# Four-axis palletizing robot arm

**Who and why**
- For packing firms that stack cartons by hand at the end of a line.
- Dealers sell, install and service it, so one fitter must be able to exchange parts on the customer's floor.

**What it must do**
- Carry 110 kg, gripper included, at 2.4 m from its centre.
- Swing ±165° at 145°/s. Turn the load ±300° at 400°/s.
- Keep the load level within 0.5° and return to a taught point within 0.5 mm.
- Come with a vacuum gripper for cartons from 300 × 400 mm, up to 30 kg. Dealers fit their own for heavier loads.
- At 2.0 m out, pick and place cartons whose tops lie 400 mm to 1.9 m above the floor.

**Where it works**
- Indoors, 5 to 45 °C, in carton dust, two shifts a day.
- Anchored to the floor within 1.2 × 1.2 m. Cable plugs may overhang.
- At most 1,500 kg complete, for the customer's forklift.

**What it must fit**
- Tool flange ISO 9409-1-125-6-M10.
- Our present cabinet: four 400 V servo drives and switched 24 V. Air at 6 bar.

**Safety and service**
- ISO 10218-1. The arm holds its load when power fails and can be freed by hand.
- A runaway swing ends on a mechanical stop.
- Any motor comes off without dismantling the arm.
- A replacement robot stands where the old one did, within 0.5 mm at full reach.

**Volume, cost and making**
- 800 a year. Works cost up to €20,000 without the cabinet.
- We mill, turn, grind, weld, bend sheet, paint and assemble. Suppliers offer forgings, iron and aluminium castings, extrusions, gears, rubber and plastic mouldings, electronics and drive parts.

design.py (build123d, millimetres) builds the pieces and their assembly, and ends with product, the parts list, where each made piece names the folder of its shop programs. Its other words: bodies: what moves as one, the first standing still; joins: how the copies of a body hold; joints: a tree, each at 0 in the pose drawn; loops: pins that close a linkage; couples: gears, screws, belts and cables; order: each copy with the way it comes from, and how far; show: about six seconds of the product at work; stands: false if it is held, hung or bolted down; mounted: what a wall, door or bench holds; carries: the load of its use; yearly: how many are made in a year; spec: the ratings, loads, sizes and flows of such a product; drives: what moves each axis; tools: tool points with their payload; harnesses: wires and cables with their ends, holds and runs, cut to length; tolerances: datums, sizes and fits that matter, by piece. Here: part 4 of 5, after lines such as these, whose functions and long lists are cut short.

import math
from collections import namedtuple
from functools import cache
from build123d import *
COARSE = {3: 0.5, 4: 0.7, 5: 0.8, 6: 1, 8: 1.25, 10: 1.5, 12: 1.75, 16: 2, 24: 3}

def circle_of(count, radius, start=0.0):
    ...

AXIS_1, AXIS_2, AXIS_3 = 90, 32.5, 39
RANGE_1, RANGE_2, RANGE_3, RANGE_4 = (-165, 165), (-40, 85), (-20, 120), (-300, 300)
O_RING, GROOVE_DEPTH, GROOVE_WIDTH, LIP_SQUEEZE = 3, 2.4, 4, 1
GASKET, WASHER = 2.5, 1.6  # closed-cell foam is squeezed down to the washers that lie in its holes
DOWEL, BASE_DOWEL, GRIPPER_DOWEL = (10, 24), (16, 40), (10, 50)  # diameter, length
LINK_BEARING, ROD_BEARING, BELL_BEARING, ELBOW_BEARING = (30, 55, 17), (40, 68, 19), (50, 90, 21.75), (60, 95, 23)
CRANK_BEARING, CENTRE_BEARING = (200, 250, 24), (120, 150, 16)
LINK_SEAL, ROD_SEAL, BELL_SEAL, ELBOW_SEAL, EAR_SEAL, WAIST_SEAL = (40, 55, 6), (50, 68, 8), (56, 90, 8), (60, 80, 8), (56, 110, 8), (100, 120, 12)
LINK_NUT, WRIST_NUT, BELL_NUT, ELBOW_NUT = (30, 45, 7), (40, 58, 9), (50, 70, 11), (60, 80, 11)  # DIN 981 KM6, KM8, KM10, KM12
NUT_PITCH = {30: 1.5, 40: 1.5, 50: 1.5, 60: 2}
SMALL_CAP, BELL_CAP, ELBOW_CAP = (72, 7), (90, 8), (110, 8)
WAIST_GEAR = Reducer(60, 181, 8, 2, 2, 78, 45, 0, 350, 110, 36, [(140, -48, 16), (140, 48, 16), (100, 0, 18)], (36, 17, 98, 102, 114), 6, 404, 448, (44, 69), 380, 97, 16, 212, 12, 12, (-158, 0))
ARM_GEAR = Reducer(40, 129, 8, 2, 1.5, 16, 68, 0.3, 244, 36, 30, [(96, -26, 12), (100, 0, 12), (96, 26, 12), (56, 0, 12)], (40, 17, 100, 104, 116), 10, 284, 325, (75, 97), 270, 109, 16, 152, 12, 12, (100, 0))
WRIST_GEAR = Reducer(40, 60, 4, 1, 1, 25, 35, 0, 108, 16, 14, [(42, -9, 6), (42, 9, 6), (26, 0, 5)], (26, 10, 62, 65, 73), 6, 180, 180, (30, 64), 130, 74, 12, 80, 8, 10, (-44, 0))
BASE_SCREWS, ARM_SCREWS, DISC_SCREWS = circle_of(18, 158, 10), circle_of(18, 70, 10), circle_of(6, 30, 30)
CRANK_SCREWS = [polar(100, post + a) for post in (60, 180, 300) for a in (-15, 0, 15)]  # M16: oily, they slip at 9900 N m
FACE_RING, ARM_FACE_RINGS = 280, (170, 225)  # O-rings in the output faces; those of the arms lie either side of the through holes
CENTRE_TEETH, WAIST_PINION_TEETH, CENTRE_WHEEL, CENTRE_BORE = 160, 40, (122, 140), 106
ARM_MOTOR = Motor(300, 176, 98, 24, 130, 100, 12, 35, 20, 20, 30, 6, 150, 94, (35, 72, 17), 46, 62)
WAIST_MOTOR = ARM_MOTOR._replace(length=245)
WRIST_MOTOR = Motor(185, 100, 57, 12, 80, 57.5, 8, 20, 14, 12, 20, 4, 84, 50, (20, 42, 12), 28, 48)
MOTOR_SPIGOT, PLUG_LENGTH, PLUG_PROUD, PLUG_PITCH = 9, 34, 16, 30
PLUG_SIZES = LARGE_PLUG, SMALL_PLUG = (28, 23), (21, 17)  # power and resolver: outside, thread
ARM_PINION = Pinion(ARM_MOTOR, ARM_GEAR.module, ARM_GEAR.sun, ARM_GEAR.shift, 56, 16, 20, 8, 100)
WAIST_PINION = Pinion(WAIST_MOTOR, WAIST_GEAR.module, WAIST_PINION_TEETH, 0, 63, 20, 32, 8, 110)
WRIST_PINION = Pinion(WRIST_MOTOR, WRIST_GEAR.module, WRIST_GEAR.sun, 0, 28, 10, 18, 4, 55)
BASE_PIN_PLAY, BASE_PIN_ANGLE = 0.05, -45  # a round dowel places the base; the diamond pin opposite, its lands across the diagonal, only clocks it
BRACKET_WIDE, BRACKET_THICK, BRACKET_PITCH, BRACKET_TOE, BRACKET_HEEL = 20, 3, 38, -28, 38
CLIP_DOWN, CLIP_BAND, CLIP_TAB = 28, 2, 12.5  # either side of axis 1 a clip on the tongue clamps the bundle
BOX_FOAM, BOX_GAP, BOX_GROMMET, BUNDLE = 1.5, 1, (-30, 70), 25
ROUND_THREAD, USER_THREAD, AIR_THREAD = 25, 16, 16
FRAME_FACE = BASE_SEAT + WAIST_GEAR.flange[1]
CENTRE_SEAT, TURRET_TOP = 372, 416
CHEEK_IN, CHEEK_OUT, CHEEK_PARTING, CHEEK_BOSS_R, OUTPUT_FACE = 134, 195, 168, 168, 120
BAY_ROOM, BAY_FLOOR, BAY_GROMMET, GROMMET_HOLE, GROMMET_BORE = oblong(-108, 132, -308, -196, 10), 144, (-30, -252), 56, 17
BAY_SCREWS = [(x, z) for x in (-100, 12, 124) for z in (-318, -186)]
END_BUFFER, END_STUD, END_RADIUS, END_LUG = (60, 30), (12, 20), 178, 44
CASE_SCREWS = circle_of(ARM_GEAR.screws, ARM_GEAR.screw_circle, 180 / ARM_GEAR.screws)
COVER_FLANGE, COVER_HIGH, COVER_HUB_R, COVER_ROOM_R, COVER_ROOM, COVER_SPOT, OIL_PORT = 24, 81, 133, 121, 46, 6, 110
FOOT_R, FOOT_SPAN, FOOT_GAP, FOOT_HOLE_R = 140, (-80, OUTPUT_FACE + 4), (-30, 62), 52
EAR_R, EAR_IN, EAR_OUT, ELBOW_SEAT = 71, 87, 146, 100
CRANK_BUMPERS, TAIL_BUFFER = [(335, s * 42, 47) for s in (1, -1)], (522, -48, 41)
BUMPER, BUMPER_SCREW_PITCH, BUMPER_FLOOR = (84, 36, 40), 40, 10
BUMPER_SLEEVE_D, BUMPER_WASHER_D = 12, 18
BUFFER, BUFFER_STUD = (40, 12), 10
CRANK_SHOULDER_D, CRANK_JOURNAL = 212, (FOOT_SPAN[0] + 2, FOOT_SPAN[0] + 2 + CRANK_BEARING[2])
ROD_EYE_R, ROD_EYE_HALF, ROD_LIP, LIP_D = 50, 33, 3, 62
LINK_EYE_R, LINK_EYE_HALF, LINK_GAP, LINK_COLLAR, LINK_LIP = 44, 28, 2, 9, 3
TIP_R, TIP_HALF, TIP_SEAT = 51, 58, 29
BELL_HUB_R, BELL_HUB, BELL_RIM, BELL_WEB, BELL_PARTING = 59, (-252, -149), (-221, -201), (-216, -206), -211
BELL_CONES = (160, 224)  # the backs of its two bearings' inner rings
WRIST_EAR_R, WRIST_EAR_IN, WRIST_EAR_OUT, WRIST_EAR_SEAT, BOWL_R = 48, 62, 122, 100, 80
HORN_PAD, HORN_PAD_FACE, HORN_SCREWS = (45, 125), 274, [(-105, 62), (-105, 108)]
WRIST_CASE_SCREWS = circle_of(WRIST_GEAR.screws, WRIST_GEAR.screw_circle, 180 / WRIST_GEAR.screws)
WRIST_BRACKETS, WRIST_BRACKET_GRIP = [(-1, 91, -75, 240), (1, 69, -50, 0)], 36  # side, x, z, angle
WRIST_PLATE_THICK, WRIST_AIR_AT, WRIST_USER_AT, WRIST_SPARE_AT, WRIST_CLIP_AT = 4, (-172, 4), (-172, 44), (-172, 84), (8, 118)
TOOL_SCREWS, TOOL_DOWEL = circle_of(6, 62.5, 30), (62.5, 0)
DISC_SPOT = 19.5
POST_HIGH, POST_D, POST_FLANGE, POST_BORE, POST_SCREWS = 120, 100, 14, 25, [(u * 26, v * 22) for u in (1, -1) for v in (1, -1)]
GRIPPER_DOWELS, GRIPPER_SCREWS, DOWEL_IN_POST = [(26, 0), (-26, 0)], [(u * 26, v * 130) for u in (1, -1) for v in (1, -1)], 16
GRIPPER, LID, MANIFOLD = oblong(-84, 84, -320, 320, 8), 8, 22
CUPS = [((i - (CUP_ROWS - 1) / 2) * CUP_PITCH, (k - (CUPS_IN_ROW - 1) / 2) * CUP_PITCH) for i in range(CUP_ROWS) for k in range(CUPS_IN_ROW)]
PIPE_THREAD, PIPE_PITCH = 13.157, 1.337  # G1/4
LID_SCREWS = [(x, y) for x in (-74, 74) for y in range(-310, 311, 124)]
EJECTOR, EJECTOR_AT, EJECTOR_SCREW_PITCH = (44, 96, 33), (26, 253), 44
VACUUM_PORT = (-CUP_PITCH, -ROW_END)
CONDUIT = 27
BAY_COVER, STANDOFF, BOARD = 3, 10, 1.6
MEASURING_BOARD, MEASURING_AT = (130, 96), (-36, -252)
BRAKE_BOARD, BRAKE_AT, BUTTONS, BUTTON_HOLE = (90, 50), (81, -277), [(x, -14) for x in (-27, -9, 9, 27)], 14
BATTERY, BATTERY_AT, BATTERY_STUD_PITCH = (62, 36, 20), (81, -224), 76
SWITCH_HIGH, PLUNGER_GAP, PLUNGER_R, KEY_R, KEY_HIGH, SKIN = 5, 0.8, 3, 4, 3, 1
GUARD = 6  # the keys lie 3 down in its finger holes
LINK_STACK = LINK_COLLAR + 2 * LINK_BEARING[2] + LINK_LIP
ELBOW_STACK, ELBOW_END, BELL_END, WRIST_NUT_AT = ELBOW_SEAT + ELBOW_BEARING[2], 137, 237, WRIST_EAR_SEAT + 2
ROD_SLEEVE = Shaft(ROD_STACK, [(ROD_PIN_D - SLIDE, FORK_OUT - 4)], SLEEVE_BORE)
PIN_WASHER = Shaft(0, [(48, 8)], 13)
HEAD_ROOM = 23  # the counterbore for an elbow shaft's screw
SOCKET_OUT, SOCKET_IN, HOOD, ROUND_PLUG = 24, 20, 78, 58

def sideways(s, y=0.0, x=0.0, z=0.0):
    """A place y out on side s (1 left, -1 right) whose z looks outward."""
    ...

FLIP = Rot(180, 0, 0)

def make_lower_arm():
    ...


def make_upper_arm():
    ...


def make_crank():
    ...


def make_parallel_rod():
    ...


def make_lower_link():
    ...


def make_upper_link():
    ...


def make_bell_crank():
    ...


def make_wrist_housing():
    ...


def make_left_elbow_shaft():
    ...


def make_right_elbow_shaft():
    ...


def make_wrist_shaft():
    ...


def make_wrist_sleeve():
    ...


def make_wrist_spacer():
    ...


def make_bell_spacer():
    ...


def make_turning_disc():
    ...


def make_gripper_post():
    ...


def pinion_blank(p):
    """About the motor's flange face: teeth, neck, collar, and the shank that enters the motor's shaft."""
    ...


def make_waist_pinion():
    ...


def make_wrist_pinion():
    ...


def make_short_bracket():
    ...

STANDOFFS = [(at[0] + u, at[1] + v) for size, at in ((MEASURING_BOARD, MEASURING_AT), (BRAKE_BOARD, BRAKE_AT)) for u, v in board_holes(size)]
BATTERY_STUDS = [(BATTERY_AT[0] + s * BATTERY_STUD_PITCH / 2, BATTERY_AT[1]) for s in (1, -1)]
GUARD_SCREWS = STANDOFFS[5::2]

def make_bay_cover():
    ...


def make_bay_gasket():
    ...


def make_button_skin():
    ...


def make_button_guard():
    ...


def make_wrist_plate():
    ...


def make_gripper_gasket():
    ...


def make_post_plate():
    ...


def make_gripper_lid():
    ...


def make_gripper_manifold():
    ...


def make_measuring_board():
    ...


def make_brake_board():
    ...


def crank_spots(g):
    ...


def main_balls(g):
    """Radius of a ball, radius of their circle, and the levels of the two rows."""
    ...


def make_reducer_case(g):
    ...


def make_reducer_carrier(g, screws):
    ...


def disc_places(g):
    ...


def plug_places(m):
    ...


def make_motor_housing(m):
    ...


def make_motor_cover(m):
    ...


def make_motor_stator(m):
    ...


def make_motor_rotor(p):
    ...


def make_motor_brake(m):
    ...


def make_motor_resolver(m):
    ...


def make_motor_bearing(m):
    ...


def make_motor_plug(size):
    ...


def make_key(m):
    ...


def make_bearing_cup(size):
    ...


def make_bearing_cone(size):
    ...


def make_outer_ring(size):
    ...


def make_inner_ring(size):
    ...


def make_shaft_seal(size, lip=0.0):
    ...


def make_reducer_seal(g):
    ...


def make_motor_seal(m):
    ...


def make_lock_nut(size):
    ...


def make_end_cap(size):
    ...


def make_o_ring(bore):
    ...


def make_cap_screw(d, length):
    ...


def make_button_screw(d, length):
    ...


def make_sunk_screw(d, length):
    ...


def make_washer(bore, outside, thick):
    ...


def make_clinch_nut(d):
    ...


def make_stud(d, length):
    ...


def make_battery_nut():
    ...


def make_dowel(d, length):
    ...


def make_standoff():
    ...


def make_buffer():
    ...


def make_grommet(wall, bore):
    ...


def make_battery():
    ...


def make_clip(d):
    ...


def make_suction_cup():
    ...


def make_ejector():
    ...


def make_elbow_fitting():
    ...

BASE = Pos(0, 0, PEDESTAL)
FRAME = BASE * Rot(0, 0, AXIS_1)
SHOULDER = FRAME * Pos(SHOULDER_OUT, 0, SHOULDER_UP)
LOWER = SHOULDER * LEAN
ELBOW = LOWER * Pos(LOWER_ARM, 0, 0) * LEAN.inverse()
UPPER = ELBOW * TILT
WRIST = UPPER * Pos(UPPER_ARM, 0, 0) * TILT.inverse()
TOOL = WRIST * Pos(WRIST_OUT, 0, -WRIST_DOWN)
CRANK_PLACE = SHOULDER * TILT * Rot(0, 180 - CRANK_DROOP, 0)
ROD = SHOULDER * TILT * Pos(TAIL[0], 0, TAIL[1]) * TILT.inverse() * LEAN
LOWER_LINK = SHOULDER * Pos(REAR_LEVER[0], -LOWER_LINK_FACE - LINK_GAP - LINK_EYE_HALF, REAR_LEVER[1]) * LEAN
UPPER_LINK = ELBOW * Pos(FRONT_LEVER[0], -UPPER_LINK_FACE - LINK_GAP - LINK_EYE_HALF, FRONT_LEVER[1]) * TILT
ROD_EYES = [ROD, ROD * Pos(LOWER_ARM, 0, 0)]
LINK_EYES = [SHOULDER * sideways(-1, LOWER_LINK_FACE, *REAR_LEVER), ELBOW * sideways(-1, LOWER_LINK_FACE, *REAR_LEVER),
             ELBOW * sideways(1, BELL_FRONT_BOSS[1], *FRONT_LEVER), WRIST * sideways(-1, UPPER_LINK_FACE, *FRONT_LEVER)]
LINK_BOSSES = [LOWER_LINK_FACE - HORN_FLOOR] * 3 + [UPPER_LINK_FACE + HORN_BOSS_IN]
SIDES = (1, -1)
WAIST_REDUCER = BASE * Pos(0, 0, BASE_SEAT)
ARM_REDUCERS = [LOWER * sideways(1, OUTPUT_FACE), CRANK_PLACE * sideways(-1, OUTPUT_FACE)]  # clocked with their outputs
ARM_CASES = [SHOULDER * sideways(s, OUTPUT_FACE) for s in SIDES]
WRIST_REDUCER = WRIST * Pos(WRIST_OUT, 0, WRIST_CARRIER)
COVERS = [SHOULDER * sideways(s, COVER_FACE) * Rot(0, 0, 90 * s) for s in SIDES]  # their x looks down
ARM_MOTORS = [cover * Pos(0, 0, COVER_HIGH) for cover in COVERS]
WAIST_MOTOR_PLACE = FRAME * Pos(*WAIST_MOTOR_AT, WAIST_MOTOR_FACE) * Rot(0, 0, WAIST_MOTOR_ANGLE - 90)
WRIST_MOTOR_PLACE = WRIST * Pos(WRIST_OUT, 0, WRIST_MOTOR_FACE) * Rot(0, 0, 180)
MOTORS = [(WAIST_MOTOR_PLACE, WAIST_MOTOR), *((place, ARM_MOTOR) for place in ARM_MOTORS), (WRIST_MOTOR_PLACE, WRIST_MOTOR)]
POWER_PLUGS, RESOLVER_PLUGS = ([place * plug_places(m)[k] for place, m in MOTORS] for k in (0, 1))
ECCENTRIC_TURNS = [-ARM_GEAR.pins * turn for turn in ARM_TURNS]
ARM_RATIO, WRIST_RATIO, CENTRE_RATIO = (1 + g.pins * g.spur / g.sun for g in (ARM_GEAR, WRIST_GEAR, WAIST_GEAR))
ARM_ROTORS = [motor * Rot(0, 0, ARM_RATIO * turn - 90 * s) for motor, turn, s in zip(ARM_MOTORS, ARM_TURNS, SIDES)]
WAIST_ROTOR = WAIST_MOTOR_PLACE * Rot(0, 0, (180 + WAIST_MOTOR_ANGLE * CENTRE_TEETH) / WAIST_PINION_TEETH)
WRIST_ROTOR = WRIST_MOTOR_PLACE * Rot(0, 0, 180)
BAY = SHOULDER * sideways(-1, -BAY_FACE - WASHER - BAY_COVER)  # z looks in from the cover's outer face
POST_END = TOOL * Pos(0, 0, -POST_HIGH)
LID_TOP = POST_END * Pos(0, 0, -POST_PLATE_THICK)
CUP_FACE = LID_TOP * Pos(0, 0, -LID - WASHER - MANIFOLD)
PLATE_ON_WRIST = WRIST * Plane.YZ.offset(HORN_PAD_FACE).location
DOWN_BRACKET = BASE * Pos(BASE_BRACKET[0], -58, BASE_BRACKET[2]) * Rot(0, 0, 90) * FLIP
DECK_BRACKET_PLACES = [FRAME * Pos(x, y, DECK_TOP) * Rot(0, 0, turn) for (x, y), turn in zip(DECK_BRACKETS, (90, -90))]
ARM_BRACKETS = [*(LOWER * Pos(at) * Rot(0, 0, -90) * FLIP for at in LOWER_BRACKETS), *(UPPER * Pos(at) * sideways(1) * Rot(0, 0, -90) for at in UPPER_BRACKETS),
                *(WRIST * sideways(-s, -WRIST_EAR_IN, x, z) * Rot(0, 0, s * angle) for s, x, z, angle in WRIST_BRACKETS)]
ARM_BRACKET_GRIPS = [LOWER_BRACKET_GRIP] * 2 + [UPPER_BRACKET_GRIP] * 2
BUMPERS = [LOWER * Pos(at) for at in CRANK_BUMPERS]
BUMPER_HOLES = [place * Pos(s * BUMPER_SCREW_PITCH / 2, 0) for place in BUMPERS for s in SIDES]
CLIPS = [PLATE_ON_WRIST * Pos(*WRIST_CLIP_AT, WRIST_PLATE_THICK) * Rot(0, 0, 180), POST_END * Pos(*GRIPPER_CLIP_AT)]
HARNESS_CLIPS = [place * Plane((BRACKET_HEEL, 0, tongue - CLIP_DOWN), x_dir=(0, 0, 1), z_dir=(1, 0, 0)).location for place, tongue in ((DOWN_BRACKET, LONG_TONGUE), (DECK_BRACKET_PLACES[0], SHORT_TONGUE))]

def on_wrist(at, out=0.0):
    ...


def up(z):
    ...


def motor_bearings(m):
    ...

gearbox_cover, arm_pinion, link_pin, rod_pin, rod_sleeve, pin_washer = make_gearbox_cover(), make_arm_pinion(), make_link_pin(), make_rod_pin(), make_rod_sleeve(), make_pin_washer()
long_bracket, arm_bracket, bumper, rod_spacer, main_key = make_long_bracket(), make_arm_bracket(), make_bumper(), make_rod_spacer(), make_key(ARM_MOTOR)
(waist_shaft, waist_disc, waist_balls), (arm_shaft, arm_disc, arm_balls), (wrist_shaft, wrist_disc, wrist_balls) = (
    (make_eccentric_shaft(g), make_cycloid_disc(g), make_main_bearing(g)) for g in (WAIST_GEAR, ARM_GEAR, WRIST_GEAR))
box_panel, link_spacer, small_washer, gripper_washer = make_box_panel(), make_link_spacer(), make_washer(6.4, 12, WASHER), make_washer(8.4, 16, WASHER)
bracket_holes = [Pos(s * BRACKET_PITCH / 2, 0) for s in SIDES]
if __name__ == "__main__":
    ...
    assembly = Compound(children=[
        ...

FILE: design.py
        *[place * up(ARM_GEAR.flange[0] - 12) * make_o_ring(FACE_RING) for place in ARM_CASES],  # Large O-ring
        *[place * up(ARM_GEAR.flange[1] + 5) * make_o_ring(ARM_GEAR.spigot_d - 5) for place in ARM_CASES],  # Cover O-ring
        *[place * up(GROOVE_DEPTH / 2) * make_o_ring(ARM_FACE_RINGS[0]) for place in ARM_REDUCERS],  # Inner face O-ring
        *[place * up(GROOVE_DEPTH / 2) * make_o_ring(ARM_FACE_RINGS[1]) for place in ARM_REDUCERS],  # Outer face O-ring
        *[ARM_REDUCERS[0] * Pos(x, y, FOOT_GAP[1] + 3 - OUTPUT_FACE) * FLIP * make_cap_screw(12, 75) for x, y in ARM_SCREWS],  # Lower arm screw
        *[ARM_REDUCERS[1] * Pos(x, y, ARM_GEAR.levels[2]) * make_cap_screw(16, 120) for x, y in CRANK_SCREWS],  # Crank screw
        *[place * gearbox_cover for place in COVERS],  # Gearbox cover
        *[place * Pos(x, y, COVER_FLANGE - COVER_SPOT) * make_cap_screw(12, 60) for place in COVERS for x, y in CASE_SCREWS],  # Cover screw

        WAIST_MOTOR_PLACE * make_motor_housing(WAIST_MOTOR),  # Waist motor housing-1
        WAIST_MOTOR_PLACE * make_motor_cover(WAIST_MOTOR),  # Waist motor cover-1
        WAIST_MOTOR_PLACE * make_motor_stator(WAIST_MOTOR),  # Waist motor stator-1
        WAIST_MOTOR_PLACE * make_motor_brake(WAIST_MOTOR),  # Waist motor brake-1
        WAIST_MOTOR_PLACE * make_motor_resolver(WAIST_MOTOR),  # Waist motor resolver-1
        *[WAIST_MOTOR_PLACE * place * make_motor_bearing(WAIST_MOTOR) for place in motor_bearings(WAIST_MOTOR)],  # Waist motor bearing
        WAIST_MOTOR_PLACE * FLIP * make_motor_seal(WAIST_MOTOR),  # Waist motor seal-1
        WAIST_ROTOR * make_motor_rotor(WAIST_PINION),  # Waist motor rotor-1
        WAIST_ROTOR * make_waist_pinion(),  # Waist pinion-1
        WAIST_ROTOR * up(pinion_blank(WAIST_PINION).start) * FLIP * make_cap_screw(WAIST_PINION.screw_d, WAIST_PINION.screw_length),  # Waist pinion screw-1
        *[place * make_motor_housing(ARM_MOTOR) for place in ARM_MOTORS],  # Arm motor housing
        *[place * make_motor_cover(ARM_MOTOR) for place in ARM_MOTORS],  # Arm motor cover
        *[place * make_motor_stator(ARM_MOTOR) for place in ARM_MOTORS],  # Arm motor stator
        *[place * make_motor_brake(ARM_MOTOR) for place in ARM_MOTORS],  # Arm motor brake
        *[place * make_motor_resolver(ARM_MOTOR) for place in ARM_MOTORS],  # Arm motor resolver
        *[motor * place * make_motor_bearing(ARM_MOTOR) for motor in ARM_MOTORS for place in motor_bearings(ARM_MOTOR)],  # Arm motor bearing
        *[place * FLIP * make_motor_seal(ARM_MOTOR) for place in ARM_MOTORS],  # Arm motor seal
        *[place * make_motor_rotor(ARM_PINION) for place in ARM_ROTORS],  # Arm motor rotor
        *[place * arm_pinion for place in ARM_ROTORS],  # Arm pinion
        *[place * up(pinion_blank(ARM_PINION).start) * FLIP * make_cap_screw(ARM_PINION.screw_d, ARM_PINION.screw_length) for place in ARM_ROTORS],  # Arm pinion screw
        *[place * main_key for place in (WAIST_ROTOR, *ARM_ROTORS)],  # Pinion key
        *[place * up(-MOTOR_SPIGOT / 2) * make_o_ring(m.spigot_d - 5) for place, m in MOTORS[:3]],  # Motor O-ring
        *[place * Pos(x, y, m.flange) * make_cap_screw(12, 45) for place, m in MOTORS[:3] for x, y in circle_of(4, m.screw_circle, 45)],  # Motor screw
        *[place * make_motor_plug(LARGE_PLUG) for place in POWER_PLUGS],  # Large motor plug
        *[place * make_motor_plug(SMALL_PLUG) for place in RESOLVER_PLUGS],  # Small motor plug

        LOWER * make_lower_arm(),  # Lower arm-1
        CRANK_PLACE * make_crank(),  # Crank-1
        LOWER * sideways(1, CRANK_JOURNAL[0]) * make_outer_ring(CRANK_BEARING),  # Crank bearing outer ring-1
        LOWER * sideways(1, CRANK_JOURNAL[0]) * make_inner_ring(CRANK_BEARING),  # Crank bearing inner ring-1
        *[place * bumper for place in BUMPERS],  # Bumper
        *[place * make_washer(6.4, BUMPER_SLEEVE_D, BUMPER_FLOOR) for place in BUMPER_HOLES],  # Bumper sleeve
        *[place * up(BUMPER_FLOOR) * make_washer(6.4, BUMPER_WASHER_D, WASHER) for place in BUMPER_HOLES],  # Bumper washer
        *[place * up(BUMPER_FLOOR + WASHER) * make_cap_screw(6, 20) for place in BUMPER_HOLES],  # Bumper screw
        LOWER * Pos(TAIL_BUFFER) * make_buffer(),  # Tail buffer-1
        UPPER * make_upper_arm(),  # Upper arm-1
        UPPER * sideways(1) * make_left_elbow_shaft(),  # Left elbow shaft-1
        UPPER * sideways(-1) * make_right_elbow_shaft(),  # Right elbow shaft-1
        UPPER * sideways(1, ELBOW_END - HEAD_ROOM) * make_cap_screw(16, 80),  # Left elbow screw-1
        UPPER * sideways(-1, BELL_END - HEAD_ROOM) * make_cap_screw(16, 180),  # Right elbow screw-1
        *[UPPER * sideways(s, ELBOW_SEAT) * make_bearing_cup(ELBOW_BEARING) for s in SIDES],  # Elbow bearing cup
        *[UPPER * sideways(s, ELBOW_SEAT) * make_bearing_cone(ELBOW_BEARING) for s in SIDES],  # Elbow bearing cone
        *[UPPER * sideways(s, EAR_IN + 3) * make_shaft_seal(ELBOW_SEAL) for s in SIDES],  # Elbow seal
        *[UPPER * sideways(s, ELBOW_STACK) * make_lock_nut(ELBOW_NUT) for s in SIDES],  # Elbow nut
        UPPER * sideways(1, EAR_OUT) * make_end_cap(ELBOW_CAP),  # Elbow cap-1
        UPPER * sideways(-1, EAR_OUT) * FLIP * make_shaft_seal(EAR_SEAL),  # Ear seal-1

        ROD * make_parallel_rod(),  # Parallel rod-1
        *[eye * sideways(1) * rod_pin for eye in ROD_EYES],  # Rod pin
        *[eye * sideways(-1) * rod_sleeve for eye in ROD_EYES],  # Rod sleeve
        *[eye * sideways(1) * rod_spacer for eye in ROD_EYES],  # Rod spacer
        *[eye * sideways(s, seat) * make_bearing_cup(ROD_BEARING) for eye, seat in zip((*ROD_EYES, WRIST), (ROD_LIP, ROD_LIP, TIP_SEAT)) for s in SIDES],  # Pivot bearing cup
        *[eye * sideways(s, seat) * make_bearing_cone(ROD_BEARING) for eye, seat in zip((*ROD_EYES, WRIST), (ROD_LIP, ROD_LIP, TIP_SEAT)) for s in SIDES],  # Pivot bearing cone
        *[eye * sideways(s, face - 1) * FLIP * make_shaft_seal(ROD_SEAL) for eye, face in zip((*ROD_EYES, WRIST), (ROD_EYE_HALF, ROD_EYE_HALF, TIP_HALF)) for s in SIDES],  # Pivot seal

        ELBOW * make_bell_crank(),  # Bell crank-1
        *[ELBOW * sideways(s, -s * back - BELL_BEARING[2]) * make_bearing_cup(BELL_BEARING) for s, back in zip(SIDES, BELL_CONES)],  # Bell bearing cup
        *[ELBOW * sideways(s, -s * back - BELL_BEARING[2]) * make_bearing_cone(BELL_BEARING) for s, back in zip(SIDES, BELL_CONES)],  # Bell bearing cone
        ELBOW * sideways(-1, BELL_CONES[0] + BELL_BEARING[2]) * make_bell_spacer(),  # Bell spacer-1
        ELBOW * sideways(-1, 1 - BELL_HUB[1]) * make_shaft_seal(BELL_SEAL),  # Bell seal-1
        ELBOW * sideways(-1, BELL_CONES[1]) * make_lock_nut(BELL_NUT),  # Bell nut-1
        ELBOW * sideways(-1, -BELL_HUB[0]) * make_end_cap(BELL_CAP),  # Bell cap-1
        LOWER_LINK * make_lower_link(),  # Lower link-1
        UPPER_LINK * make_upper_link(),  # Upper link-1
        *[eye * link_pin for eye in LINK_EYES],  # Link pin
        *[eye * place * make_bearing_cup(LINK_BEARING) for eye in LINK_EYES for place in (up(LINK_COLLAR + LINK_BEARING[2]) * FLIP, up(LINK_STACK - LINK_BEARING[2]))],  # Link bearing cup
        *[eye * place * make_bearing_cone(LINK_BEARING) for eye in LINK_EYES for place in (up(LINK_COLLAR + LINK_BEARING[2]) * FLIP, up(LINK_STACK - LINK_BEARING[2]))],  # Link bearing cone
        *[eye * up(LINK_COLLAR + LINK_BEARING[2]) * link_spacer for eye in LINK_EYES],  # Link spacer
        *[eye * up(LINK_GAP + 0.5) * make_shaft_seal(LINK_SEAL) for eye in LINK_EYES],  # Link seal
        *[eye * up(LINK_STACK) * make_lock_nut(LINK_NUT) for eye in LINK_EYES],  # Link nut
        *[eye * up(LINK_GAP + 2 * LINK_EYE_HALF) * make_end_cap(SMALL_CAP) for eye in LINK_EYES],  # Pivot cap
        *[eye * up(-boss) * FLIP * pin_washer for eye, boss in zip(LINK_EYES, LINK_BOSSES)],  # Pin washer
        *[eye * sideways(-1, ROD_SLEEVE.steps[0][1]) * pin_washer for eye in ROD_EYES],  # Pin washer
        *[eye * up(-boss - PIN_WASHER.steps[0][1]) * FLIP * make_sunk_screw(12, 35) for eye, boss in zip(LINK_EYES, LINK_BOSSES)],  # Pin screw
        *[eye * sideways(-1, ROD_SLEEVE.steps[0][1] + PIN_WASHER.steps[0][1]) * make_sunk_screw(12, 35) for eye in ROD_EYES],  # Pin screw

        WRIST * make_wrist_housing(),  # Wrist housing-1
        WRIST * sideways(1) * make_wrist_shaft(),  # Wrist shaft-1
        WRIST * sideways(1) * make_wrist_spacer(),  # Wrist spacer-1
        WRIST * sideways(1) * make_wrist_sleeve(),  # Wrist sleeve-1
        WRIST * sideways(1, WRIST_NUT_AT) * make_lock_nut(WRIST_NUT),  # Wrist nut-1
        *[WRIST * sideways(s, WRIST_EAR_OUT) * make_end_cap(SMALL_CAP) for s in SIDES],  # Pivot cap
        WRIST_REDUCER * make_reducer_case(WRIST_GEAR),  # Wrist reducer case-1
        WRIST_REDUCER * make_reducer_carrier(WRIST_GEAR, DISC_SCREWS),  # Wrist reducer carrier-1
        *[WRIST_REDUCER * up(z) * wrist_balls for z in main_balls(WRIST_GEAR)[2]],  # Wrist main bearing
        *[WRIST_REDUCER * Pos(x, y) * wrist_shaft for x, y in crank_spots(WRIST_GEAR)],  # Wrist eccentric shaft
        *[WRIST_REDUCER * place * wrist_disc for place in disc_places(WRIST_GEAR)],  # Wrist cycloid disc
        WRIST_REDUCER * up(WRIST_GEAR.start) * make_reducer_seal(WRIST_GEAR),  # Wrist reducer seal-1
        WRIST_REDUCER * up(WRIST_GEAR.flange[1] + 5) * make_o_ring(WRIST_GEAR.spigot_d - 5),  # Wrist reducer O-ring-1
        *[WRIST_REDUCER * Pos(x, y, WRIST_GEAR.flange[0]) * FLIP * make_cap_screw(8, 50) for x, y in WRIST_CASE_SCREWS],  # Wrist case screw
        WRIST_MOTOR_PLACE * make_motor_housing(WRIST_MOTOR),  # Wrist motor housing-1
        WRIST_MOTOR_PLACE * make_motor_cover(WRIST_MOTOR),  # Wrist motor cover-1
        WRIST_MOTOR_PLACE * make_motor_stator(WRIST_MOTOR),  # Wrist motor stator-1
        WRIST_MOTOR_PLACE * make_motor_brake(WRIST_MOTOR),  # Wrist motor brake-1
        WRIST_MOTOR_PLACE * make_motor_resolver(WRIST_MOTOR),  # Wrist motor resolver-1
        *[WRIST_MOTOR_PLACE * place * make_motor_bearing(WRIST_MOTOR) for place in motor_bearings(WRIST_MOTOR)],  # Wrist motor bearing
        WRIST_MOTOR_PLACE * FLIP * make_motor_seal(WRIST_MOTOR),  # Wrist motor seal-1
        WRIST_ROTOR * make_motor_rotor(WRIST_PINION),  # Wrist motor rotor-1
        WRIST_ROTOR * make_wrist_pinion(),  # Wrist pinion-1
        WRIST_ROTOR * make_key(WRIST_MOTOR),  # Wrist pinion key-1
        WRIST_ROTOR * up(pinion_blank(WRIST_PINION).start) * FLIP * make_cap_screw(WRIST_PINION.screw_d, WRIST_PINION.screw_length),  # Wrist pinion screw-1
        WRIST_MOTOR_PLACE * up(-MOTOR_SPIGOT / 2) * make_o_ring(WRIST_MOTOR.spigot_d - 5),  # Wrist motor O-ring-1
        *[WRIST_MOTOR_PLACE * Pos(x, y, WRIST_MOTOR.flange) * make_cap_screw(8, 25) for x, y in circle_of(4, WRIST_MOTOR.screw_circle, 45)],  # Wrist motor screw
        PLATE_ON_WRIST * make_wrist_plate(),  # Wrist plate-1
        *[on_wrist(at) * make_cap_screw(8, 16) for at in HORN_SCREWS],  # Wrist plate screw
        TOOL * make_turning_disc(),  # Turning disc-1
        *[TOOL * Pos(x, y, DISC_SPOT) * FLIP * make_cap_screw(10, 35) for x, y in DISC_SCREWS],  # Disc screw

        TOOL * make_gripper_post(),  # Gripper post-1
        TOOL * Pos(*TOOL_DOWEL, -POST_FLANGE) * make_dowel(*DOWEL),  # Tool dowel-1
        *[TOOL * Pos(x, y, -POST_FLANGE) * FLIP * make_cap_screw(10, 30) for x, y in TOOL_SCREWS],  # Tool screw
        LID_TOP * make_post_plate(),  # Post plate-1
        *[LID_TOP * Pos(x, y) * FLIP * make_sunk_screw(10, 30) for x, y in POST_SCREWS],  # Post screw
        *[POST_END * Pos(x, y, DOWEL_IN_POST - GRIPPER_DOWEL[1]) * make_dowel(*GRIPPER_DOWEL) for x, y in GRIPPER_DOWELS],  # Gripper dowel
        *[place * Pos(x, y) * gripper_washer for place in (CUP_FACE * up(MANIFOLD), POST_END) for x, y in GRIPPER_SCREWS],  # Post washer
        *[POST_END * Pos(x, y, WASHER) * make_cap_screw(8, 40) for x, y in GRIPPER_SCREWS],  # Gripper screw
        LID_TOP * up(-LID) * make_gripper_lid(),  # Gripper lid-1
        CUP_FACE * up(MANIFOLD + (WASHER - GASKET) / 2) * make_gripper_gasket(),  # Gripper gasket-1
        *[CUP_FACE * Pos(x, y, MANIFOLD) * small_washer for x, y in LID_SCREWS],  # Lid washer
        CUP_FACE * make_gripper_manifold(),  # Gripper manifold-1
        *[LID_TOP * Pos(x, y) * make_button_screw(6, 20) for x, y in LID_SCREWS],  # Lid screw
        *[CUP_FACE * Pos(x, y) * make_suction_cup() for x, y in CUPS],  # Suction cup
        LID_TOP * Pos(*EJECTOR_AT) * make_ejector(),  # Vacuum ejector-1
        *[LID_TOP * Pos(EJECTOR_AT[0], EJECTOR_AT[1] + s * EJECTOR_SCREW_PITCH / 2, EJECTOR[2]) * make_cap_screw(6, 40) for s in SIDES],  # Ejector screw
        LID_TOP * Pos(*VACUUM_PORT) * make_elbow_fitting(),  # Vacuum elbow-1

        *[place * make_clip(CONDUIT) for place in CLIPS],  # Conduit clip
        CLIPS[0] * up(CLIP_BAND) * make_button_screw(6, 10),  # Wrist clip screw-1
        CLIPS[0] * up(-WRIST_PLATE_THICK) * FLIP * make_clinch_nut(6),  # Wrist clip nut-1
        CLIPS[1] * up(CLIP_BAND) * make_button_screw(6, 10),  # Gripper clip screw-1

        BAY * make_bay_cover(),  # Bay cover-1
        BAY * up(BAY_COVER + (WASHER - GASKET) / 2) * make_bay_gasket(),  # Bay gasket-1
        *[BAY * Pos(x, z, BAY_COVER) * small_washer for x, z in BAY_SCREWS],  # Bay washer
        *[BAY * Pos(x, z) * FLIP * make_button_screw(6, 12) for x, z in BAY_SCREWS],  # Bay screw
        BAY * up(-SKIN) * make_button_skin(),  # Button skin-1
        BAY * up(-SKIN - GUARD) * make_button_guard(),  # Button guard-1
        *[BAY * Pos(x, z, -SKIN - GUARD) * FLIP * make_button_screw(3, 12) for x, z in GUARD_SCREWS],  # Guard screw
        *[BAY * Pos(x, z) * make_standoff() for x, z in STANDOFFS],  # Standoff
        BAY * Pos(*MEASURING_AT, BAY_COVER + STANDOFF) * make_measuring_board(),  # Measuring board-1
        BAY * Pos(*BRAKE_AT, BAY_COVER + STANDOFF) * make_brake_board(),  # Brake board-1
        *[BAY * Pos(x, z, BAY_COVER + STANDOFF + BOARD) * make_button_screw(3, 8) for x, z in STANDOFFS],  # Board screw
        BAY * Pos(*BATTERY_AT, BAY_COVER) * make_battery(),  # Battery-1
        *[BAY * Pos(x, z) * make_stud(4, 12) for x, z in BATTERY_STUDS],  # Battery stud
        *[BAY * Pos(x, z, BAY_COVER + 3) * make_battery_nut() for x, z in BATTERY_STUDS],  # Battery nut
        SHOULDER * sideways(1, CHEEK_IN, *BAY_GROMMET) * make_grommet(BAY_FLOOR - CHEEK_IN, GROMMET_BORE),  # Bay grommet-1

        *[place * long_bracket for place in (DOWN_BRACKET, DECK_BRACKET_PLACES[1])],  # Long bracket
        DECK_BRACKET_PLACES[0] * make_short_bracket(),  # Short bracket-1
        *[place * hole * up(BRACKET_THICK) * make_button_screw(6, 10) for place in (DOWN_BRACKET, *DECK_BRACKET_PLACES) for hole in bracket_holes],  # Bracket screw
        *[place * make_clip(BUNDLE) for place in HARNESS_CLIPS],  # Harness clip
        *[place * up(CLIP_BAND) * make_button_screw(6, 10) for place in HARNESS_CLIPS],  # Harness clip screw
        *[place * up(-BRACKET_THICK) * FLIP * make_clinch_nut(6) for place in HARNESS_CLIPS],  # Harness clip nut
        *[place * arm_bracket for place in ARM_BRACKETS],  # Arm bracket
        *[place * hole * up(BRACKET_THICK) * make_clinch_nut(6) for place in ARM_BRACKETS for hole in bracket_holes],  # Bracket nut
        *[place * hole * up(-grip) * FLIP * make_button_screw(6, 20) for place, grip in zip(ARM_BRACKETS, ARM_BRACKET_GRIPS) for hole in bracket_holes],  # Arm bracket screw
        *[place * hole * up(-WRIST_BRACKET_GRIP) * FLIP * make_button_screw(6, 45) for place in ARM_BRACKETS[4:] for hole in bracket_holes],  # Wrist bracket screw
    ])


# ======== Product

def at(place, x=0.0, y=0.0, z=0.0):
    return [round(v, 3) for v in (place * Pos(x, y, z)).position]


def way(place, x=0.0, y=0.0, z=0.0):
    return [round(v, 5) for v in (place * Pos(x, y, z)).position - place.position]


def run_of(name, first, last):
    return [f"{name}-{k}" for k in range(first, last + 1)]


def each(k, *names):
    return [f"{name}-{k}" for name in names]


def thread(male, d, pitch, start, end):
    return {"male": male, "d": d, "pitch": pitch, "from": list(start), "to": list(end)}


def axial(male, d, pitch, start, end):
    return [thread(male, d, pitch, (0, 0, start), (0, 0, end))]


def bought(name, material, finish, grams, threads=None):
    return {"bought": name, "material": material, "finish": finish, "grams": grams, **({"threads": threads} if threads else {})}


WHITE, STEEL, GROUND, RUBBER = "#e4e2dc paint", "steel", "ground steel", "black rubber"
MADE = {
    ("ductile iron", WHITE): ["Base", "Frame", "Gearbox cover", "Lower arm", "Crank", "Parallel rod", "Upper arm", "Bell crank", "Lower link", "Upper link", "Wrist housing"],
    ("mild steel S235", WHITE): ["Pedestal foot", "Pedestal leg", "Pedestal rail", "Pedestal brace", "Pedestal plate", "Bay cover"],
    ("alloy steel 42CrMo4", GROUND): ["Link pin", "Left elbow shaft", "Right elbow shaft", "Wrist shaft", "Rod sleeve", "Wrist sleeve"],
    ("alloy steel 42CrMo4", WHITE): ["Rod pin"],
    ("structural steel S355", STEEL): ["Wrist spacer", "Rod spacer", "Link spacer", "Bell spacer", "Cable tube"],
    ("structural steel S355", WHITE): ["Stop pin"],
    ("steel C45", WHITE): ["Pin washer"],
    ("steel C45", "blackened steel"): ["Turning disc"],
    ("case-hardening steel 16MnCr5", GROUND): ["Waist pinion", "Arm pinion", "Wrist pinion"],
    ("galvanised steel DX51D", "zinc steel"): ["Connector plate", "Long bracket", "Short bracket", "Arm bracket"],
    ("steel DC01", "zinc steel"): ["Connector box", "Box panel", "Box frame"],
    ("mild steel S235", "zinc steel"): ["Wrist plate"],
    ("aluminium 6061-T6", "aluminium"): ["Gripper post", "Post plate", "Gripper lid", "Gripper manifold"],
    ("foam", RUBBER): ["Gripper gasket", "Bay gasket", "Box gasket"],  # closed-cell NBR
    ("rubber NBR", RUBBER): ["Button skin"],
    ("acetal (POM)", "black plastic"): ["Button guard"],
    ("rubber NBR", "#dcdad2 plastic"): ["Bumper"],
    ("FR4", "green plastic"): ["Measuring board", "Brake board"],
}
# Cap screws are of class 12.9. Screws on the moving links are set with thread locker, which also seals the standoffs.
STANDARD = {
    "Base bolt": "ISO4017 M24x70", "Base washer": "ISO7089 M24", "Base dowel": "ISO2338 16x40", "Box screw": "ISO4762 M8x12", "Connector plate screw": "ISO7380 M5x10", "Box washer": "ISO7089 M5", "Socket screw": "ISO4762 M4x10",
    "Waist carrier screw": "ISO4762 M12x50", "Waist case screw": "ISO4762 M12x45", "Stop pin screw": "ISO4762 M12x180", "Lower arm screw": "ISO4762 M12x75", "Crank screw": "ISO4762 M16x120",
    "Cover screw": "ISO4762 M12x60", "Waist pinion screw": "ISO4762 M8x110", "Arm pinion screw": "ISO4762 M8x100", "Wrist pinion screw": "ISO4762 M4x55", "Motor screw": "ISO4762 M12x45",
    "Bumper screw": "ISO4762 M6x20", "Left elbow screw": "ISO4762 M16x80", "Right elbow screw": "ISO4762 M16x180", "Pin screw": "ISO10642 M12x35", "Wrist case screw": "ISO4762 M8x50",
    "Wrist motor screw": "ISO4762 M8x25", "Wrist plate screw": "ISO4762 M8x16", "Disc screw": "ISO4762 M10x35", "Tool dowel": "ISO2338 10x24", "Tool screw": "ISO4762 M10x30",
    "Post screw": "ISO10642 M10x30", "Post washer": "ISO7089 M8", "Gripper dowel": "ISO2338 10x50", "Gripper screw": "ISO4762 M8x40",
    "Lid screw": "ISO7380 M6x20", "Ejector screw": "ISO4762 M6x40", "Gripper clip screw": "ISO7380 M6x10", "Bay screw": "ISO7380 M6x12", "Standoff": "STANDOFF M3x13", "Guard screw": "ISO7380 M3x12",
    "Board screw": "ISO7380 M3x8", "Wrist clip screw": "ISO7380 M6x10", "Harness clip screw": "ISO7380 M6x10", "Bracket screw": "ISO7380 M6x10", "Arm bracket screw": "ISO7380 M6x20", "Wrist bracket screw": "ISO7380 M6x45",
    "Battery stud": "STUD M4x12", "Battery nut": "ISO10511 M4", "Box nut": "CLINCH M5", "Socket nut": "CLINCH M4", "Bracket nut": "CLINCH M6", "Wrist clip nut": "CLINCH M6", "Harness clip nut": "CLINCH M6",
    "Regulator screw": "ISO7380 M6x10", "Earth screw": "ISO4762 M6x16", "Earth washer": "ISO7089 M6", "Earth stud": "STUD M6x16", "Earth nut": "ISO4032 M6", "Lid washer": "ISO7089 M6", "Bay washer": "ISO7089 M6",
    "Inner face O-ring": "ORING 170x3", "Outer face O-ring": "ORING 225x3",
    "Large O-ring": "ORING 280x3", "Waist O-ring": "ORING 375x3", "Cover O-ring": "ORING 265x3", "Motor O-ring": "ORING 125x3", "Wrist reducer O-ring": "ORING 125x3", "Wrist motor O-ring": "ORING 75x3",
}


def reducer_pieces(size, g, screws, name, grams):
    tapped = [thread(False, g.output_d, COARSE[g.output_d], (x, y, 0), (x, y, 2 * g.output_d + 1)) for x, y in screws] + axial(False, 16, 1.5, 0, 16) * (g is WRIST_GEAR)
    parts = [("reducer case", STEEL, WHITE, None), ("reducer carrier", STEEL, STEEL, tapped), ("main bearing", STEEL, GROUND, None), ("eccentric shaft", STEEL, GROUND, None),
             ("cycloid disc", STEEL, GROUND, None), ("reducer seal", "rubber", RUBBER, None)]
    return {f"{size} {part}": bought(name, material, finish, weight, threads) for (part, material, finish, threads), weight in zip(parts, grams)}


def motor_pieces(size, p, name, grams):
    floor = p.motor.socket - p.motor.nose
    sockets = [thread(False, d, 1, at(place), at(place, z=-10)) for place, (_, d) in zip(plug_places(p.motor), PLUG_SIZES)]
    parts = [("housing", "aluminium", WHITE, None), ("cover", "aluminium", WHITE, sockets), ("stator", "electrical steel and copper", "copper", None), ("brake", STEEL, "blackened steel", None),
             ("resolver", STEEL, "zinc steel", None), ("bearing", STEEL, GROUND, None), ("seal", "rubber", RUBBER, None), ("rotor", STEEL, GROUND, axial(False, p.screw_d, COARSE[p.screw_d], floor, floor + 2.75 * p.screw_d))]
    return {f"{size} motor {part}": bought(name, material, finish, weight, threads) for (part, material, finish, threads), weight in zip(parts, grams)}


def size_of(size):
    return " x ".join(f"{v:g}" for v in size)


# Motors and reducers are their makers' versions for this robot: the ratings are those of stock sizes, the flanges are not
WAIST_REDUCER_NAME = "hollow cycloidal reducer, size 320, with centre gear, 35.6:1, 3136 N m rated, 7840 N m peak"
PIECES = {
    **{name: {"folder": name.lower().replace(" ", "_"), "material": material, "finish": finish} for (material, finish), names in MADE.items() for name in names},
    **{name: {"bought": standard} for name, standard in STANDARD.items()},
    **{name: {"bought": STANDARD[name], "finish": WHITE} for name in ("Waist case screw", "Cover screw", "Motor screw", "Wrist case screw", "Pin screw", "Arm bracket screw", "Wrist bracket screw")},
    **reducer_pieces("Waist", WAIST_GEAR, BASE_SCREWS, WAIST_REDUCER_NAME, (17500, 39000, 640, 1200, 7200, 60)),
    "Centre gear": bought(WAIST_REDUCER_NAME, STEEL, GROUND, 11500),
    **reducer_pieces("Arm", ARM_GEAR, ARM_SCREWS, "cycloidal reducer, size 320, 171:1, 3136 N m rated, 7840 N m peak", (11300, 21500, 520, 1350, 3200, 45)),
    **reducer_pieces("Wrist", WRIST_GEAR, DISC_SCREWS, "cycloidal reducer, size 40, 57:1, 412 N m rated, 1029 N m peak", (4300, 2500, 70, 130, 550, 20)),
    **motor_pieces("Waist", WAIST_PINION, "AC servo motor 400 V 4.5 kW, 17 N m and 10 A at standstill, 45 N m peak, 3500 rpm at most, with resolver, thermistor and 24 V brake 25 N m", (4600, 1500, 7200, 4200, 180, 290, 15, 4200)),
    **motor_pieces("Arm", ARM_PINION, "AC servo motor 400 V 5.5 kW, 23 N m and 12 A at standstill, 50 N m peak, 3500 rpm at most, with resolver, thermistor and 24 V brake 32 N m", (6000, 1500, 10500, 4200, 180, 290, 15, 6300)),
    **motor_pieces("Wrist", WRIST_PINION, "AC servo motor 400 V 1.5 kW, 4 N m and 3 A at standstill, 9 N m peak, 4000 rpm at most, with resolver, thermistor and 24 V brake 5 N m", (1200, 400, 2100, 700, 180, 70, 8, 1200)),
    **{f"{name} bearing {part}": bought(f"single-row taper roller bearing {size_of(size)}, ISO 355 {series}", "bearing steel 100Cr6", GROUND, round(grams * share))
       for name, series, size, grams in (("Link", "4CC", LINK_BEARING, 170), ("Pivot", "3CD", ROD_BEARING, 270), ("Bell", "3DB", BELL_BEARING, 540), ("Elbow", "4CC", ELBOW_BEARING, 600))
       for part, share in (("cup", 0.35), ("cone", 0.65))},
    **{f"{name} bearing {part} ring": bought(f"thin section bearing {size_of(size)}, radial, sealed, clearance C3", "bearing steel 100Cr6", GROUND, grams)
       for name, size, grams in (("Crank", CRANK_BEARING, 1150), ("Centre", CENTRE_BEARING, 280)) for part in ("outer", "inner")},
    **{f"{name} seal": bought(f"rotary shaft seal {size_of(size)}, type A, nbr", "rubber", RUBBER, round(size[1] * size[2] / 18))
       for name, size in (("Link", LINK_SEAL), ("Pivot", ROD_SEAL), ("Bell", BELL_SEAL), ("Elbow", ELBOW_SEAL), ("Ear", EAR_SEAL), ("Waist", WAIST_SEAL))},
    **{f"{name} nut": bought(f"self-locking slotted shaft nut M{size[0]}x{NUT_PITCH[size[0]]}, all-metal, sizes of KM{size[0] // 5}", STEEL, STEEL, grams, axial(False, size[0], NUT_PITCH[size[0]], 0, size[2]))
       for name, size, grams in (("Link", LINK_NUT, 43), ("Wrist", WRIST_NUT, 85), ("Bell", BELL_NUT, 150), ("Elbow", ELBOW_NUT, 175))},
    **{f"{name} cap": bought(f"sealing end cap VK {size_of(size)}, rubber-rimmed steel", STEEL, WHITE, size[0] ** 2 // 130) for name, size in (("Pivot", SMALL_CAP), ("Bell", BELL_CAP), ("Elbow", ELBOW_CAP))},
    "Reducer dowel": bought(f"diamond locating pin {size_of(DOWEL)}, straight, press-fit shank, hardened", STEEL, GROUND, 13),
    "Base diamond pin": bought(f"diamond locating pin {size_of(BASE_DOWEL)}, head {BASE_DOWEL[0] - BASE_PIN_PLAY:g}, straight, press-fit shank s6, hardened and ground", STEEL, GROUND, 47),
    "Pinion key": bought("parallel key DIN 6885 A 6 x 6 x 23", "steel C45", STEEL, 6),
    "Wrist pinion key": bought("parallel key DIN 6885 A 4 x 4 x 13", "steel C45", STEEL, 2),
    "Oil plug": bought("screw plug DIN908 M16x1.5 with sealing ring", STEEL, WHITE, 22, axial(True, 16, 1.5, 0, -12)),
    "Drain coupling": bought("oil drain quick coupling M16x1.5 with dust cap", STEEL, "black plastic", 130, axial(True, 16, 1.5, 0, -12)),
    "Tail buffer": bought("rubber buffer 40 x 12, stud M8", "rubber and steel", RUBBER, 35, axial(True, 8, 1.25, 0, -BUFFER_STUD)),
    "Bumper sleeve": bought("aluminium round spacer M6 x 10, plain, outside 12", "aluminium", "aluminium", 2),
    "Bumper washer": bought("large washer 6.4 x 18 x 1.6", STEEL, "zinc steel", 3),
    "End buffer": bought("polyurethane buffer 60 x 30, 95 Shore A, stud M12", "polyurethane and steel", RUBBER, 170, axial(True, END_STUD[0], COARSE[END_STUD[0]], 0, -END_STUD[1])),
    "Eye bolt": bought("lifting eye bolt DIN 580 M16", STEEL, "zinc steel", 280, axial(True, 16, COARSE[16], 0, -27)),
    "Blanking plug": bought("push-in rubber blanking plug for a 10 mm hole", "rubber", "black rubber", 2),
    "Tube bush": bought("push-in cable protection bush with bell mouth, for a 92 mm bore, polyamide", "plastic", "black plastic", 32),
    "Box grommet": bought("split rubber sealing grommet for a 56 mm hole, gripping a 25 mm bundle", "rubber", RUBBER, 22),
    "Earth block": bought("protective earth terminal block, 7 push-in clamps to 6 mm2, bonded through its foot", "brass", "green plastic", 70),
    "Harness clip": bought("rubber-lined P-clip DIN 3016, 25 mm, band 15 wide, M6", STEEL, "black plastic", 18),
    "Panel blank": bought("blanking screw plug M16x1.5", "brass", "nickel", 25, axial(True, USER_THREAD, 1.5, 0, -10)),
    "Filter regulator": bought("filter regulator G1/4, 10 bar, set to 6, with gauge, bracket and two push-in elbows", "aluminium and plastic", "grey paint", 420),
    "Bay grommet": bought("split rubber grommet for a 56 mm hole, gripping a 17 mm bundle", "rubber", RUBBER, 35),
    "Battery": bought("primary lithium battery pack 7.2 V 2.6 Ah, with fuse, blocking diode and lead", "plastic", "blue plastic", 55),
    "Power socket": bought("heavy-duty bulkhead socket 24B, 46 crimp contacts and leading PE, 500 V 16 A", "aluminium", "grey paint", 330),
    "Power plug": bought("heavy-duty hood plug 24B, 46 crimp contacts and leading PE, 500 V 16 A", "aluminium", "dark grey paint", 420),
    # The round sockets carry their panel thread on the plug's side too
    "Signal socket": bought("round panel socket, 12 pins, M25x1.5", "brass", "nickel", 70, axial(True, ROUND_THREAD, 1.5, 0, -SOCKET_IN) + axial(True, ROUND_THREAD, 1.5, 8, SOCKET_OUT)),
    "Signal plug": bought("round screened plug, 12 pins", "brass", "nickel", 110, axial(False, ROUND_THREAD, 1.5, -10, 0)),
    "Signal socket nut": bought("hex lock nut M25x1.5", "brass", "nickel", 9, axial(False, ROUND_THREAD, 1.5, 0, 4)),
    "Tool socket": bought("round panel socket, 4 pins, M16x1.5", "brass", "nickel", 35, axial(True, USER_THREAD, 1.5, 0, -SOCKET_IN) + axial(True, USER_THREAD, 1.5, 8, SOCKET_OUT)),
    "Tool plug": bought("round plug, 4 pins", "brass", "black plastic", 40, axial(False, USER_THREAD, 1.5, -10, 0)),
    "Air bulkhead": bought("push-in bulkhead fitting M16x1.5, 10 mm tube, 10 bar", "brass", "brass", 60, axial(True, AIR_THREAD, 1.5, 0, -SOCKET_IN)),
    "Large motor plug": bought("keyed round power plug M23, 5 pins and leading PE, 630 V 28 A", "brass", "nickel", 75, axial(True, LARGE_PLUG[1], 1, 0, -8)),
    "Small motor plug": bought("keyed round signal plug M17, 9 pins, screened, 60 V 3.6 A", "brass", "nickel", 40, axial(True, SMALL_PLUG[1], 1, 0, -8)),
    "Panel nut": bought("hex lock nut M16x1.5", "brass", "nickel", 5, axial(False, USER_THREAD, 1.5, 0, 4)),
    "Conduit clip": bought("conduit clip 27 mm, band 15 wide, steel, M6", STEEL, "black plastic", 18),
    "Suction cup": bought("bellows suction cup 50 mm, 2.5 folds, polyurethane, G1/4 male with flow check valve, 78 N", "polyurethane on aluminium", "#d9a520 plastic", 38, axial(True, PIPE_THREAD, PIPE_PITCH, 0, 9)),
    "Vacuum ejector": bought("multi-stage vacuum ejector with latching 24 V valve and vacuum switch, 6 bar", "aluminium", "black plastic", 320),
    "Vacuum elbow": bought("push-in elbow G1/4, 10 mm tube", "brass and plastic", "black plastic", 30, axial(True, PIPE_THREAD, PIPE_PITCH, 0, -7)),
}

# Size and copy of the motor and the reducer of each axis
UNITS = {1: ("Waist", 1), 2: ("Arm", 1), 3: ("Arm", 2), 4: ("Wrist", 1)}


def motor_fixed(axis):
    size, k = UNITS[axis]
    return [f"{size} motor {part}-{k}" for part in ("housing", "cover", "stator", "brake", "resolver", "seal")] + run_of(f"{size} motor bearing", 2 * k - 1, 2 * k)


def motor_turning(axis):
    size, k = UNITS[axis]
    return [*each(k, f"{size} motor rotor", f"{size} pinion", f"{size} pinion screw"), "Wrist pinion key-1" if axis == 4 else f"Pinion key-{axis}"]


def case_of(axis):
    size, k = UNITS[axis]
    return each(k, f"{size} reducer case", f"{size} reducer seal") + run_of(f"{size} main bearing", 2 * k - 1, 2 * k)


def carrier_of(axis):
    return "{} reducer carrier-{}".format(*UNITS[axis])


def shafts_of(axis):
    size, k = UNITS[axis]
    return run_of(f"{size} eccentric shaft", 3 * k - 2, 3 * k)


def discs_of(axis):
    size, k = UNITS[axis]
    return run_of(f"{size} cycloid disc", 2 * k - 1, 2 * k)


def reducer_of(axis):
    return [*case_of(axis), carrier_of(axis), *shafts_of(axis), *discs_of(axis)]


def link_pin_set(k):
    return each(k, "Link pin", "Link spacer", "Link nut", "Pin washer", "Pin screw") + run_of("Link bearing cone", 2 * k - 1, 2 * k)


def link_eye_set(k):
    return each(k, "Link seal", "Pivot cap") + run_of("Link bearing cup", 2 * k - 1, 2 * k)


def rod_pin_set(k):
    return each(k, "Rod pin", "Rod sleeve", "Rod spacer") + each(k + 4, "Pin washer", "Pin screw") + run_of("Pivot bearing cone", 2 * k - 1, 2 * k)


def face_rings(k):
    return each(k, "Inner face O-ring", "Outer face O-ring")


def brackets(first, last):
    return run_of("Arm bracket", first, last) + run_of("Bracket nut", 2 * first - 1, 2 * last)


BUMPER_FIXINGS = [run_of(f"Bumper {part}", 1, 4) for part in ("sleeve", "washer", "screw")]
BODIES = {
    "base": ["Base-1"],
    "frame": [*each(1, "Frame", "Waist seal", "Waist O-ring", "Stop pin", "Stop pin screw", "Bay cover", "Bay gasket", "Button skin", "Button guard", "Measuring board", "Brake board", "Battery", "Bay grommet", "Short bracket"),
              *each(2, "Long bracket", "Centre bearing outer ring", "Blanking plug", "Earth washer", "Harness clip", "Harness clip screw", "Harness clip nut"), "Earth screw-3",
              *(copy for axis in (1, 2, 3) for copy in case_of(axis) + motor_fixed(axis)), *run_of("Oil plug", 1, 3), *run_of("Oil plug", 6, 7), *run_of("Drain coupling", 2, 3),
              *run_of("Large O-ring", 2, 3), *run_of("Cover O-ring", 1, 2), *run_of("Gearbox cover", 1, 2), *run_of("Cover screw", 1, 32), *run_of("Waist case screw", 1, 16), *run_of("Motor O-ring", 1, 3),
              *run_of("Motor screw", 1, 12), *run_of("Large motor plug", 1, 3), *run_of("Small motor plug", 1, 3), *run_of("End buffer", 1, 4), *run_of("Bay screw", 1, 6), *run_of("Bay washer", 1, 6),
              *run_of("Standoff", 1, 8), *run_of("Board screw", 1, 8), *run_of("Guard screw", 1, 2), *run_of("Battery stud", 1, 2), *run_of("Battery nut", 1, 2), *run_of("Bracket screw", 3, 6)],
    "lower arm": [*each(1, "Lower arm", "Crank bearing outer ring", "Elbow cap", "Ear seal"), carrier_of(2), "Reducer dowel-2", *face_rings(1), *run_of("Lower arm screw", 1, 18), *run_of("Bumper", 1, 2), *sum(BUMPER_FIXINGS, []),
                  "Tail buffer-1", *run_of("Elbow bearing cup", 1, 2), *run_of("Elbow seal", 1, 2), *brackets(1, 2), *run_of("Arm bracket screw", 1, 4)],
    "crank": [*each(1, "Crank", "Crank bearing inner ring"), carrier_of(3), "Reducer dowel-3", *face_rings(2), *run_of("Crank screw", 1, 9), *rod_pin_set(1)],
    "parallel rod": ["Parallel rod-1", *run_of("Pivot bearing cup", 1, 4), *run_of("Pivot seal", 1, 4)],
    "upper arm": [*each(1, "Upper arm", "Left elbow shaft", "Right elbow shaft", "Left elbow screw", "Right elbow screw", "Bell spacer", "Bell nut"), *run_of("Elbow bearing cone", 1, 2), *run_of("Elbow nut", 1, 2),
                  *run_of("Bell bearing cone", 1, 2), *rod_pin_set(2), *run_of("Pivot bearing cup", 5, 6), *run_of("Pivot seal", 5, 6), *brackets(3, 4), *run_of("Arm bracket screw", 5, 8)],
    "bell crank": [*each(1, "Bell crank", "Bell seal", "Bell cap"), *run_of("Bell bearing cup", 1, 2), *link_pin_set(2), *link_pin_set(3)],
    "lower link": ["Lower link-1", *link_eye_set(1), *link_eye_set(2)],
    "upper link": ["Upper link-1", *link_eye_set(3), *link_eye_set(4)],
    "wrist": [*each(1, "Wrist housing", "Wrist shaft", "Wrist spacer", "Wrist sleeve", "Wrist nut", "Wrist reducer O-ring", "Wrist motor O-ring", "Wrist plate", "Panel blank", "Tool plug", "Conduit clip", "Wrist clip screw", "Wrist clip nut"),
              *each(2, "Tool socket", "Air bulkhead"), "Oil plug-4", *case_of(4), *motor_fixed(4), *link_pin_set(4), *run_of("Pivot bearing cone", 5, 6), *run_of("Pivot cap", 5, 6), *run_of("Wrist case screw", 1, 12),
              *run_of("Wrist motor screw", 1, 4), *each(4, "Large motor plug", "Small motor plug"), *run_of("Wrist plate screw", 1, 2), *run_of("Panel nut", 3, 5), *brackets(5, 6), *run_of("Wrist bracket screw", 1, 4)],
    "flange": [*each(1, "Turning disc", "Gripper post", "Tool dowel", "Post plate", "Gripper lid", "Gripper gasket", "Gripper manifold", "Vacuum ejector", "Vacuum elbow", "Gripper clip screw"), "Conduit clip-2", "Oil plug-5", carrier_of(4),
               "Reducer dowel-4", *run_of("Disc screw", 1, 6), *run_of("Tool screw", 1, 6), *run_of("Lid screw", 1, 12), *run_of("Lid washer", 1, 12), *run_of("Post screw", 1, 4), *run_of("Post washer", 1, 8),
               *run_of("Gripper dowel", 1, 2), *run_of("Gripper screw", 1, 4), *run_of("Suction cup", 1, len(CUPS)), *run_of("Ejector screw", 1, 2)],
    "centre gear": ["Centre gear-1", *run_of("Centre bearing inner ring", 1, 2)],
}
BODIES["frame"] += link_pin_set(1)
LEFT, RIGHT, ABOVE, BELOW = way(FRAME, y=1), way(FRAME, y=-1), [0, 0, 1], [0, 0, -1]


def hinge(name, on, moves, place, axis, **more):
    return {"name": name, "type": "hinge", "on": on, "moves": moves, "at": at(place), "axis": axis, **more}


# The controller also keeps the angle between the arms within 25 to 155 degrees; each range here stands alone
JOINTS = [
    hinge("axis 1", "base", "frame", BASE * up(FRAME_FACE), ABOVE, range=[v - AXIS_1 for v in RANGE_1]),
    hinge("axis 2", "frame", "lower arm", ARM_CASES[0] * up(50), LEFT, range=[v - AXIS_2 for v in RANGE_2], after={"axis 3": 22 - AXIS_3}),
    hinge("axis 3", "frame", "crank", ARM_CASES[1] * up(50), LEFT, range=[v - AXIS_3 for v in RANGE_3], after={"axis 2": 50 - AXIS_2}),
    hinge("elbow", "lower arm", "upper arm", ELBOW, LEFT),
    hinge("rod pivot", "crank", "parallel rod", ROD, LEFT),
    hinge("bell pivot", "upper arm", "bell crank", ELBOW * Pos(0, BELL_PARTING), LEFT),
    hinge("lower link pivot", "frame", "lower link", LOWER_LINK, LEFT),
    hinge("upper link pivot", "bell crank", "upper link", UPPER_LINK, LEFT),
    hinge("wrist pivot", "upper arm", "wrist", WRIST, LEFT),
    hinge("axis 4", "wrist", "flange", WRIST_REDUCER * up(30), ABOVE, range=list(RANGE_4)),
    hinge("centre gear", "frame", "centre gear", BASE * up(CENTRE_SEAT), ABOVE),
]
COUPLES = [
    {"follows": "centre gear", "drive": "axis 1", "ratio": -CENTRE_RATIO, "between": ["Centre gear-1", shafts_of(1)[0]], "unit": True},
    {"follows": "rotor 1", "drive": "centre gear", "ratio": -CENTRE_TEETH / WAIST_PINION_TEETH, "between": ["Waist pinion-1", "Centre gear-1"]},
]
for n, g, reducer, turn, carried_by, motor_on in ((1, WAIST_GEAR, WAIST_REDUCER, 0, "base", "frame"), (2, ARM_GEAR, ARM_REDUCERS[0], ECCENTRIC_TURNS[0], "lower arm", "frame"),
                                                  (3, ARM_GEAR, ARM_REDUCERS[1], ECCENTRIC_TURNS[1], "crank", "frame"), (4, WRIST_GEAR, WRIST_REDUCER, 0, "flange", "wrist")):
    about = LEFT if n in (2, 3) else ABOVE
    BODIES[f"rotor {n}"] = motor_turning(n)
    JOINTS.append(hinge(f"rotor {n}", motor_on, f"rotor {n}", MOTORS[n - 1][0] * up(10), about))
    for letter, copy, spot in zip("abc", shafts_of(n), crank_spots(g)):
        BODIES[f"eccentric {n}{letter}"] = [copy]
        JOINTS.append(hinge(f"eccentric {n}{letter}", carried_by, f"eccentric {n}{letter}", reducer * Pos(*spot, g.levels[2] - 5), about))
        joint, ratio, mate = ("centre gear", -g.pins / CENTRE_RATIO, "Centre gear-1") if n == 1 else (f"axis {n}", -g.pins, carrier_of(n))
        COUPLES.append({"follows": f"eccentric {n}{letter}", "drive": joint, "ratio": ratio, "between": [copy, mate], "unit": True})
    for letter, copy, disc in zip("ab", discs_of(n), disc_places(g)):
        BODIES[f"disc {n}{letter}"] = [copy]
        JOINTS.append(hinge(f"disc {n}{letter}", f"eccentric {n}a", f"disc {n}{letter}", reducer * Pos(*crank_spots(g)[0]) * Rot(0, 0, turn) * disc, about))
        COUPLES.append({"follows": f"disc {n}{letter}", "drive": f"eccentric {n}a", "ratio": -1, "between": [copy, shafts_of(n)[0]], "unit": True})
    if n > 1:
        COUPLES.append({"follows": f"rotor {n}", "drive": f"eccentric {n}a", "ratio": -g.spur / g.sun - 1 / g.pins, "between": [motor_turning(n)[1], shafts_of(n)[0]], "planet": True})
